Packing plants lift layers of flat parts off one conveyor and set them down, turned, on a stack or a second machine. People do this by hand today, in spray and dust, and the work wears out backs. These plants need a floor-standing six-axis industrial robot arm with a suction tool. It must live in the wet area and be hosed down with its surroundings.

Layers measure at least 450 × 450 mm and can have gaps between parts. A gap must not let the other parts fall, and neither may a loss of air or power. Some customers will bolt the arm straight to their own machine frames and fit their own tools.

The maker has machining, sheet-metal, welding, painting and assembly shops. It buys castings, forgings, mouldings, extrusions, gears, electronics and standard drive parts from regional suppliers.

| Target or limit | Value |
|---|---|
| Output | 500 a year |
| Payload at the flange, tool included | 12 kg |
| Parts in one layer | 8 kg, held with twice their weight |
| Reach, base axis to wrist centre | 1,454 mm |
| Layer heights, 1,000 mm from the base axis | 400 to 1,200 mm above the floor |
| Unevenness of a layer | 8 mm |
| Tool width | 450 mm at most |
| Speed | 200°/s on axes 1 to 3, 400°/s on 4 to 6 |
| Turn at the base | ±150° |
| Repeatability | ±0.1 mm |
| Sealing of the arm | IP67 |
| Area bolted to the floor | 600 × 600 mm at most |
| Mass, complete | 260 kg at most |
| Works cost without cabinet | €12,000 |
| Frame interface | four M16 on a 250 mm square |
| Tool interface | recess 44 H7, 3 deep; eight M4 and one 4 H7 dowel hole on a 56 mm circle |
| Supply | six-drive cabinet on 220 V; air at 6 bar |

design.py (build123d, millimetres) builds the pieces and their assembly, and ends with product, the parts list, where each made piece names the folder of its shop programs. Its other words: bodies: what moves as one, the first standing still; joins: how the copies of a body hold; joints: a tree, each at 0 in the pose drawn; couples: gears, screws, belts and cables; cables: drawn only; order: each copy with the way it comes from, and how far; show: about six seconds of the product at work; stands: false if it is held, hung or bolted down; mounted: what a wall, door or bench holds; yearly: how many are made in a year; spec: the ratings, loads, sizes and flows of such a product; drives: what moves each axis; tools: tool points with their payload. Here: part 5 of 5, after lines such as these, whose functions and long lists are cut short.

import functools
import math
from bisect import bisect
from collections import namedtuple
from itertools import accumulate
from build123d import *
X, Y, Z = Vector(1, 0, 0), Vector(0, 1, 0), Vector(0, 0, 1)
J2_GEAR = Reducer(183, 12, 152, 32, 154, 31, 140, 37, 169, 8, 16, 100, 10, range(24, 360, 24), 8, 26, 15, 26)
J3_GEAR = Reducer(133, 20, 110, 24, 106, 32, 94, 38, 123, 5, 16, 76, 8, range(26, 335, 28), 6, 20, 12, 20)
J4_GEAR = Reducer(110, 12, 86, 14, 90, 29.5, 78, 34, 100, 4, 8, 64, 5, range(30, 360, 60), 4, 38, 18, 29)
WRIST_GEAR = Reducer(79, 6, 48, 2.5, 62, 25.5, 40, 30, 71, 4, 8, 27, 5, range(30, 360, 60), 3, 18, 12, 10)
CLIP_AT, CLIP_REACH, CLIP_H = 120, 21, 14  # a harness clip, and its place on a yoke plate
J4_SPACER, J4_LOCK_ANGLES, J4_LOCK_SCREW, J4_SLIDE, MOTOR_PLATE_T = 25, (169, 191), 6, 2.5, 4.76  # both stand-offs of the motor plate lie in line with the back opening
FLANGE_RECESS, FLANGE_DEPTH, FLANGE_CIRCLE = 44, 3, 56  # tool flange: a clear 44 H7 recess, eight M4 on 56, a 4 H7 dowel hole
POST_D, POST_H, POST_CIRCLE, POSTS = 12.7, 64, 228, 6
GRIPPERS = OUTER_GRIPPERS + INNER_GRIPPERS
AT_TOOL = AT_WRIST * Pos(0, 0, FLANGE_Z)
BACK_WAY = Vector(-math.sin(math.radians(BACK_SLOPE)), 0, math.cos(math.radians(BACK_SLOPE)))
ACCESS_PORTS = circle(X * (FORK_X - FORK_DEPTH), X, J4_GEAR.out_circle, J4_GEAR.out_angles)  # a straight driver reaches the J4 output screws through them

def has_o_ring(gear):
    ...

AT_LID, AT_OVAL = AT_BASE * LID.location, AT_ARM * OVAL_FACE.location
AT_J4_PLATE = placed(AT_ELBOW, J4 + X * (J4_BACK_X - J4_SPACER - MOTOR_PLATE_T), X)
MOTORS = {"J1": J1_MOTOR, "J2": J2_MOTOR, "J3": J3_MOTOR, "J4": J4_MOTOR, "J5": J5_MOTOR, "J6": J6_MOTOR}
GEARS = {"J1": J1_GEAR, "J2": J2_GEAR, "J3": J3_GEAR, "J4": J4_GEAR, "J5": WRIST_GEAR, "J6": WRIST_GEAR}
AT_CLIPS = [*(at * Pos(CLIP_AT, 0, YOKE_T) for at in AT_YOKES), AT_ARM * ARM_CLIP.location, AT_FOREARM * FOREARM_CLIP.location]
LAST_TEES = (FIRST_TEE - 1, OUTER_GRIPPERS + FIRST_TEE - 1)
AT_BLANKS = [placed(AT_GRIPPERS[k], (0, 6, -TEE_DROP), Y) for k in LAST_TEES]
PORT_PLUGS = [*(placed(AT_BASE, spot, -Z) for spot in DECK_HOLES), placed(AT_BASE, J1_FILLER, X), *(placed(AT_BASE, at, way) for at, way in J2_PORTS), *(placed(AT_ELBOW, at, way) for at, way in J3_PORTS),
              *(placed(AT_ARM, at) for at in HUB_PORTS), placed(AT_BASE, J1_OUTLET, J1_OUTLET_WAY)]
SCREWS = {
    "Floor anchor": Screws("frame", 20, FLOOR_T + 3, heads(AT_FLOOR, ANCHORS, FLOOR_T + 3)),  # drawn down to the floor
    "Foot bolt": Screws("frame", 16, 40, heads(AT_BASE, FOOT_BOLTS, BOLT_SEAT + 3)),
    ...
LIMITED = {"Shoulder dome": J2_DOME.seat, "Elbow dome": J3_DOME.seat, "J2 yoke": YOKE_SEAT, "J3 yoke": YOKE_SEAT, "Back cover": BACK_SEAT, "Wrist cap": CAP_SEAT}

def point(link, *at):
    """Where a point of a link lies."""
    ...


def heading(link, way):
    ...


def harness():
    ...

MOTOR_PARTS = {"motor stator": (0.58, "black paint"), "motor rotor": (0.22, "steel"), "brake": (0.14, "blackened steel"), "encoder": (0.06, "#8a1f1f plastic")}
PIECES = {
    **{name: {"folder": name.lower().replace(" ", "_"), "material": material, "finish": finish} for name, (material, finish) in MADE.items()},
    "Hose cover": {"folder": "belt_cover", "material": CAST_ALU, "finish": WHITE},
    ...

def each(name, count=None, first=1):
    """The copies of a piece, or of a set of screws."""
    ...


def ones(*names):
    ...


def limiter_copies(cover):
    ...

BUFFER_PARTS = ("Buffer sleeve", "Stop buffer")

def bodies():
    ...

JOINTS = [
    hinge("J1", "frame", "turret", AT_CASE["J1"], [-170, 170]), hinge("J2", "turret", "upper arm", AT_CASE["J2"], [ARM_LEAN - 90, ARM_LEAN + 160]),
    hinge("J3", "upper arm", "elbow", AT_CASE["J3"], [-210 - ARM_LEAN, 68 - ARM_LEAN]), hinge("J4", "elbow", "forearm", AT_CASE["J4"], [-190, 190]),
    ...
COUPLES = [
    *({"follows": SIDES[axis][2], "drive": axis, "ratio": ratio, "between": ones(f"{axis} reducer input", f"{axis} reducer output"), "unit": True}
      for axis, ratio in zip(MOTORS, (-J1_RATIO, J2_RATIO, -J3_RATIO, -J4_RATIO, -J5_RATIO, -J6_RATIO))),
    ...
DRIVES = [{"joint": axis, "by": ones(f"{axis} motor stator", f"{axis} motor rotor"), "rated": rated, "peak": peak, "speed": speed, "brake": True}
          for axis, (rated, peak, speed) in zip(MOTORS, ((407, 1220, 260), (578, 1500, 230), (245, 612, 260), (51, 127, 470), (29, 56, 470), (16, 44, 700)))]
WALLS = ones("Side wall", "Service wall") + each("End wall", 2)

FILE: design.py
JOINS = [
    *([wall, plate, "weld"] for wall in WALLS for plate in ones("Floor plate", "Top plate")), *([end, side, "weld"] for end in WALLS[2:] for side in WALLS[:2]),  # MAG fillet and butt welds
    *([pin, "Top plate-1", "press"] for pin in each("Foot dowel", 2)),
    # a diamond pin is pressed in with its lands square to the line from the pin to the joint's axis
    *([*ones(f"{axis} dowel", link), "press"] for axis, link in zip(GEARS, ("Turret", "Upper arm", "Upper arm", "Forearm", "Wrist housing", "Tool flange"))),
    *([*ones(*pair), "press"] for pair in (("Tool dowel", "Tool adapter"), ("J1 bearing inner", "Centre gear"), ("J5 bearing outer", "Wrist housing"), ("J4 seal track", "Forearm"),
                                           ("J1 seal", "Base"), ("J4 seal", "Elbow housing"), ("J5 seal", "Wrist housing"), ("Trunnion seal", "Wrist housing"), ("J6 seal", "J6 cap"))),
    *([ring, sleeve, "glue"] for ring, sleeve in zip(each("Stop buffer", 3), each("Buffer sleeve", 3))),
    *([seal, "Upper arm-1", "press"] for seal in each("Hub seal", 2)), *([bush, plate, "snap"] for bush, plate in zip(each("Cable bush", 2), each("Yoke plate", 2))),
    *([plug, f"Gripper tee-{k + 1}", "press"] for plug, k in zip(each("Blanking plug", 2), LAST_TEES)),  # pushed in, and gripped by the tee's collet
    [*ones("Cell pad", "Connector panel"), "glue"],
    *([cup, holder, "press"] for cup, holder in zip(each("Suction cup", GRIPPERS), each("Long gripper", GRIPPERS))),
]


def put(names, way=None, travel=0, **more):
    names = names if isinstance(names, list) else [names if names[0] == "@" or "-" in names[-3:] else f"{names}-1"]
    return {"put": names, **({"from": [round(v, 6) for v in way], "travel": travel} if way else {}), **more}


def drive_in(name, travel=60, **more):
    """A set of screws, along their own axis."""
    return put(each(name), heading(SCREWS[name].places[0], Z), travel, **more)


def group(name, *stages):
    return {"group": name, "steps": list(stages)}


def motor(axis):
    return ones(*(f"{axis} {part}" for part in MOTOR_PARTS))


def reducer(axis):
    """A reducer on the bench, with its O-ring."""
    parts = put(ones(*(f"{axis} reducer {part}" for part in ("case", "output", "input"))))
    return [parts, *[put(f"{axis} O-ring", in_place="opened")] * has_o_ring(GEARS[axis])]


def screw_down(cover, travel=60):
    """A plastic cover's limiters and screws."""
    return [put(limiter_copies(cover), heading(SCREWS[f"{cover} screw"].places[0], Z), travel + LIMITED[cover]), drive_in(f"{cover} screw", travel)]


def plugs(*numbers):
    return [put(f"Grease plug-{k}", heading(PORT_PLUGS[k - 1], Z), 200 if k < 3 else 90) for k in numbers]


def yoke(k, axis):
    """The ring's screws are tightened once the hub's seal has centred it."""
    return [group(f"{axis} yoke", put(f"Yoke plate-{k}"), put(f"Hub ring-{k}", -Y, 20), drive_in(f"{axis} ring screw")), put(f"@{axis} yoke", Y, 40), drive_in(f"{axis} duct screw"),
            put(f"Cable bush-{k}", Y, 30), put(f"Harness clip-{k}", Y, 40), drive_in(f"{axis} clip screw"),
            put(f"Yoke gasket-{k}", Y, 40), put(f"Yoke cover-{k}", Y, 50), *screw_down(f"{axis} yoke")]


def gripper(k):
    return [f"Long gripper-{k + 1}", f"Gripper tee-{k + 1}"]


ORDER = [
    put("Floor plate"), put(WALLS[:2], Z, 30), put(WALLS[2:], Z, 280), put("Top plate", Z, 30), put(each("Anchor washer", 8), Z, 300), drive_in("Floor anchor", 360),
    group("base",
          put("Base"), put("J1 seal", Z, 100),
          group("J1 reducer", *reducer("J1"), put("Centre gear", -Z, 40), drive_in("Centre gear screw"), put(ones("J1 bearing outer", "J1 bearing inner"), -Z, 20)),
          put("@J1 reducer", Z, 100), drive_in("J1 case screw"),
          put("J1 cable tube", Z, 130), drive_in("Tube screw"),
          group("J1 motor", put(motor("J1")), put("Pinion", Z, 40), put("End washer", Z, 20), drive_in("Pinion screw")), put("@J1 motor", -Z, 230), drive_in("J1 motor screw", 210),
          *plugs(1, 2, 3), drive_in("Base earth screw"), put("Hatch gasket", -Z, 20), put("Base hatch", -Z, 20), drive_in("Hatch screw")),
    put(each("Foot dowel", 2), Z, 40), put("@base", Z, 60), put(each("Foot washer", 4), Z, 300), drive_in("Foot bolt", 320),
    group("panel",
          put("Connector panel"), put(ones("Power connector", "Power hood"), -X, 40), put(ones("Signal connector", "Signal hood"), -X, 40), drive_in("Connector screw", 100), put("Air fitting-1", -X, 100),
          drive_in("Earth screw"), put("Panel gasket", X, 40), put("Cell pad", X, 30), put("Backup cell-1", X, 30), put("Backup cell-2", X, 30), put("Cell clamp", X, 30), drive_in("Clamp screw"),
          put(each("Board spacer", 4), X, 30), put("Backup board", X, 30), drive_in("Board screw")),
    put("@panel", -X, 60), drive_in("Panel screw", 100),
    group("turret",
          put("Turret"), put("J1 dowel", -Z, 50), *(put(name, -Z, 40) for name in BUFFER_PARTS), drive_in("J1 buffer screw"), drive_in("Port screw", 100), drive_in("Bracket screw", 250), *plugs(4, 5, 10)),
    put("@turret", Z, 70), drive_in("J1 output screw", 340), put("Lid gasket", path=[[0, 0, 5], [-200, 0, 0]]), put("Turret lid", path=[[0, 0, 5], [-200, 0, 0]]), drive_in("Lid screw", 220),
    group("J2 reducer", *reducer("J2")), put("@J2 reducer", Y, 200), drive_in("J2 case screw", 140), put(motor("J2"), -Y, 220), drive_in("J2 motor screw", 210), drive_in("J2 input screw", 180),
    put("Shoulder gasket", -Y, 140), put("Shoulder dome", -Y, 140), *screw_down("Shoulder dome", 200),
    group("upper arm",
          put("Upper arm"), put(ones("J2 dowel", "J3 dowel"), -Y, 50), *plugs(8, 9), put(each("Hub seal", 2), Y, 70), *(put(each(name, 2, 2), -Y, 60) for name in BUFFER_PARTS), drive_in("J2 buffer screw", 90), drive_in("J3 buffer screw"),
          put("Harness clip-3", heading(AT_CLIPS[2], Z), 110, turn={"at": list(point(AT_CLIPS[2], 0, CLIP_REACH, 0)), "axis": list(heading(AT_CLIPS[2], Z)), "angle": 90}), drive_in("Arm clip screw", 120),
          drive_in("Arm earth screw", 80), *(put(name, heading(AT_OVAL, Z), 60) for name in ("Oval gasket", "Oval cover")), drive_in("Oval cover screw")),
    put("@upper arm", Y, 180), put(each("J2 washer", len(J2_GEAR.out_angles)), Y, 100), drive_in("J2 output screw", 100),
    group("elbow",
          put("Elbow housing"), *plugs(6, 7), group("J3 reducer", *reducer("J3")), put("@J3 reducer", Y, 190), drive_in("J3 case screw", 130), put(motor("J3"), -Y, 190), drive_in("J3 motor screw", 190),
          drive_in("J3 input screw", 170), put("Elbow gasket", -Y, 100), put("Elbow dome", -Y, 100), *screw_down("Elbow dome", 120),
          group("J4 reducer", *reducer("J4"), put("J4 pulley", -X, 30), put("Short set screw", Y, 40), put("J4 cable sleeve", X, 90)), put("@J4 reducer", X, 90), drive_in("J4 case screw"), put("J4 seal", X, 30),
          put(each("J4 spacer", 2), -X, 260), put("J4 belt", path=[[-25, 0, 0], [-60, 0, 20], [-160, 0, 130]]),  # belt and motor go in and out by the back opening
          group("J4 motor", put(motor("J4")), put("J4 motor plate", X, 40), drive_in("J4 motor screw", 140), put("J4 motor pulley", X, 30), put("Set screw-1", Y, 60)),
          put("@J4 motor", turn={"at": list(point(AT_J4_PLATE, 0, 42, MOTOR_PLATE_T)), "axis": list(Y), "angle": 24}, path=[[-16, 9, 9], [-84, 1, 3], [-128, 0, 80]]), drive_in("J4 plate screw", 260)),
    put("@elbow", -Y, 260), put(each("J3 washer", len(J3_GEAR.out_angles)), Y, 150), drive_in("J3 output screw", 150), *yoke(1, "J2"), *yoke(2, "J3"),
    put("Back gasket", BACK_WAY, 40), put("Back cover", BACK_WAY, 40), *screw_down("Back cover"),
    group("forearm", put("Forearm"), put("J4 dowel", -X, 30), put("J4 seal track", -X, 20)), put("@forearm", X, 40),
    put(each("J4 washer", len(J4_GEAR.out_angles)), path=[[35, 0, 0], [0, 120, 0]]), drive_in("J4 output screw", 540),  # the washers go in by the side window
    put(each("Access plug", len(ACCESS_PORTS)), X, 190), put("Harness clip-4", Y, 100), drive_in("Forearm clip screw", 100),
    group("wrist",  # the hose and the lead are pushed home from the open top, before the J6 drive goes in
          put("Wrist housing"), put("J5 dowel", -Y, 30), put(ones("J5 bearing outer", "J5 bearing inner"), Y, 30), put("Trunnion seal", Y, 20), put("J5 seal", -Y, 20),
          put("Air elbow", path=[[-38, 0, 0], [0, 0, -60]]), put("Tool socket", X, 30)),
    put("@wrist", X, 140), group("J5 reducer", *reducer("J5")), put("@J5 reducer", -Y, 50), drive_in("J5 case screw"),
    put(each("J5 washer", len(WRIST_GEAR.out_angles)), Y, 120), drive_in("J5 output screw", 120),
    put("Trunnion", Y, 40), drive_in("Trunnion screw"),
    put("J5 pulley-1", -Y, 30), put("Set screw-2", X, 80),
    group("J5 motor", put(motor("J5")), put("J5 motor plate", -Y, 40), drive_in("J5 motor screw", 130), put("J5 pulley-2", -Y, 30), put("Set screw-3", X, 80)),
    put("@J5 motor", -Y, 150), put("J5 belt", in_place="wound"), drive_in("J5 plate screw"),  # the belt is hooked behind the outer rim, then slid onto the slack motor's pulley
    group("J6 drive",
          put("J6 mount"), put(motor("J6"), -Z, 40), drive_in("J6 motor screw", 120), group("J6 reducer", *reducer("J6")), put("@J6 reducer", Z, 40), drive_in("J6 input screw"),
          put("J6 cap", Z, 50), drive_in("J6 case screw"), put("J6 seal", Z, 20),
          group("flange", put("Tool flange"), put("J6 dowel", -Z, 30)), put("@flange", Z, 20), drive_in("Flange screw")),
    put("@J6 drive", Z, 140), drive_in("J6 mount screw", 70), put("Cap gasket", -Z, 30), put("Wrist cap", -Z, 30), *screw_down("Wrist cap"),
    put("Side gasket-1", -Y, 40), put("Belt cover", -Y, 40), drive_in("Belt cover screw"), put("Side gasket-2", Y, 40), put("Hose cover", Y, 40), drive_in("Hose cover screw"),
    group("adapter", put("Tool adapter"), put("Tool dowel", Z, 30)), put("@adapter", Z, 20),
    group("disc", put("Tool disc"), put("Ejector", Z, 30), drive_in("Ejector screw"), put(each("Tool post", POSTS), Z, 50), drive_in("Lower post screw")), put("@disc", Z, 20), drive_in("Tool screw", 100),
    group("ring", put("Gripper ring"), *(put(gripper(k), -Z, 110) for k in range(GRIPPERS)), put(each("Suction cup", GRIPPERS), Z, 40),
          *(put(plug, path=[[round(v, 3) for v in heading(at, Z * 7)], [0, 0, -30]]) for plug, at in zip(each("Blanking plug", 2), AT_BLANKS))),
    put("@ring", Z, 70), drive_in("Upper post screw"),
]

ARM_KG, PEDESTAL_KG, TOOL_KG = 150, 76, 3
product = {
    "name": "Six-axis industrial robot arm, 12 kg, with pedestal and ring of suction grippers",
    "yearly": 500,
    "pieces": PIECES,
    "bodies": bodies(),
    "joins": JOINS,
    "joints": JOINTS,
    "couples": COUPLES,
    "drives": DRIVES,
    "tools": [{"on": "Tool flange-1", "at": list(AT_TOOL.position), "payload_kg": 12}],
    "cables": harness(),
    "order": ORDER,
    "show": [{"move": {"J1": -60, "J2": 70, "J3": -45, "J4": 180, "J5": 25, "J6": 45}, "seconds": 1.5}, {"move": {"J2": 92, "J3": -40, "J5": 52}, "seconds": 0.7},
             {"move": {"J2": 60, "J3": -50, "J5": 10}, "seconds": 0.6}, {"move": {"J1": 115, "J6": -45}, "seconds": 1.5},
             {"move": {"J2": 92, "J3": -40, "J5": 52}, "seconds": 0.7}, {"move": {"J1": 0, "J2": 0, "J3": 0, "J4": 0, "J5": 0, "J6": 0}, "seconds": 1.5}],
    "stands": False,
    "mounted": ["Floor plate-1", *each("Floor anchor")],
    "spec": {"grams": 1000 * (ARM_KG + PEDESTAL_KG + TOOL_KG), "ip": 67, "volts": 220, "watts": sum(kind.watts for kind in MOTORS.values()), "mates": [["Tool flange-1", f"PCD {FLANGE_CIRCLE}"]]},
}
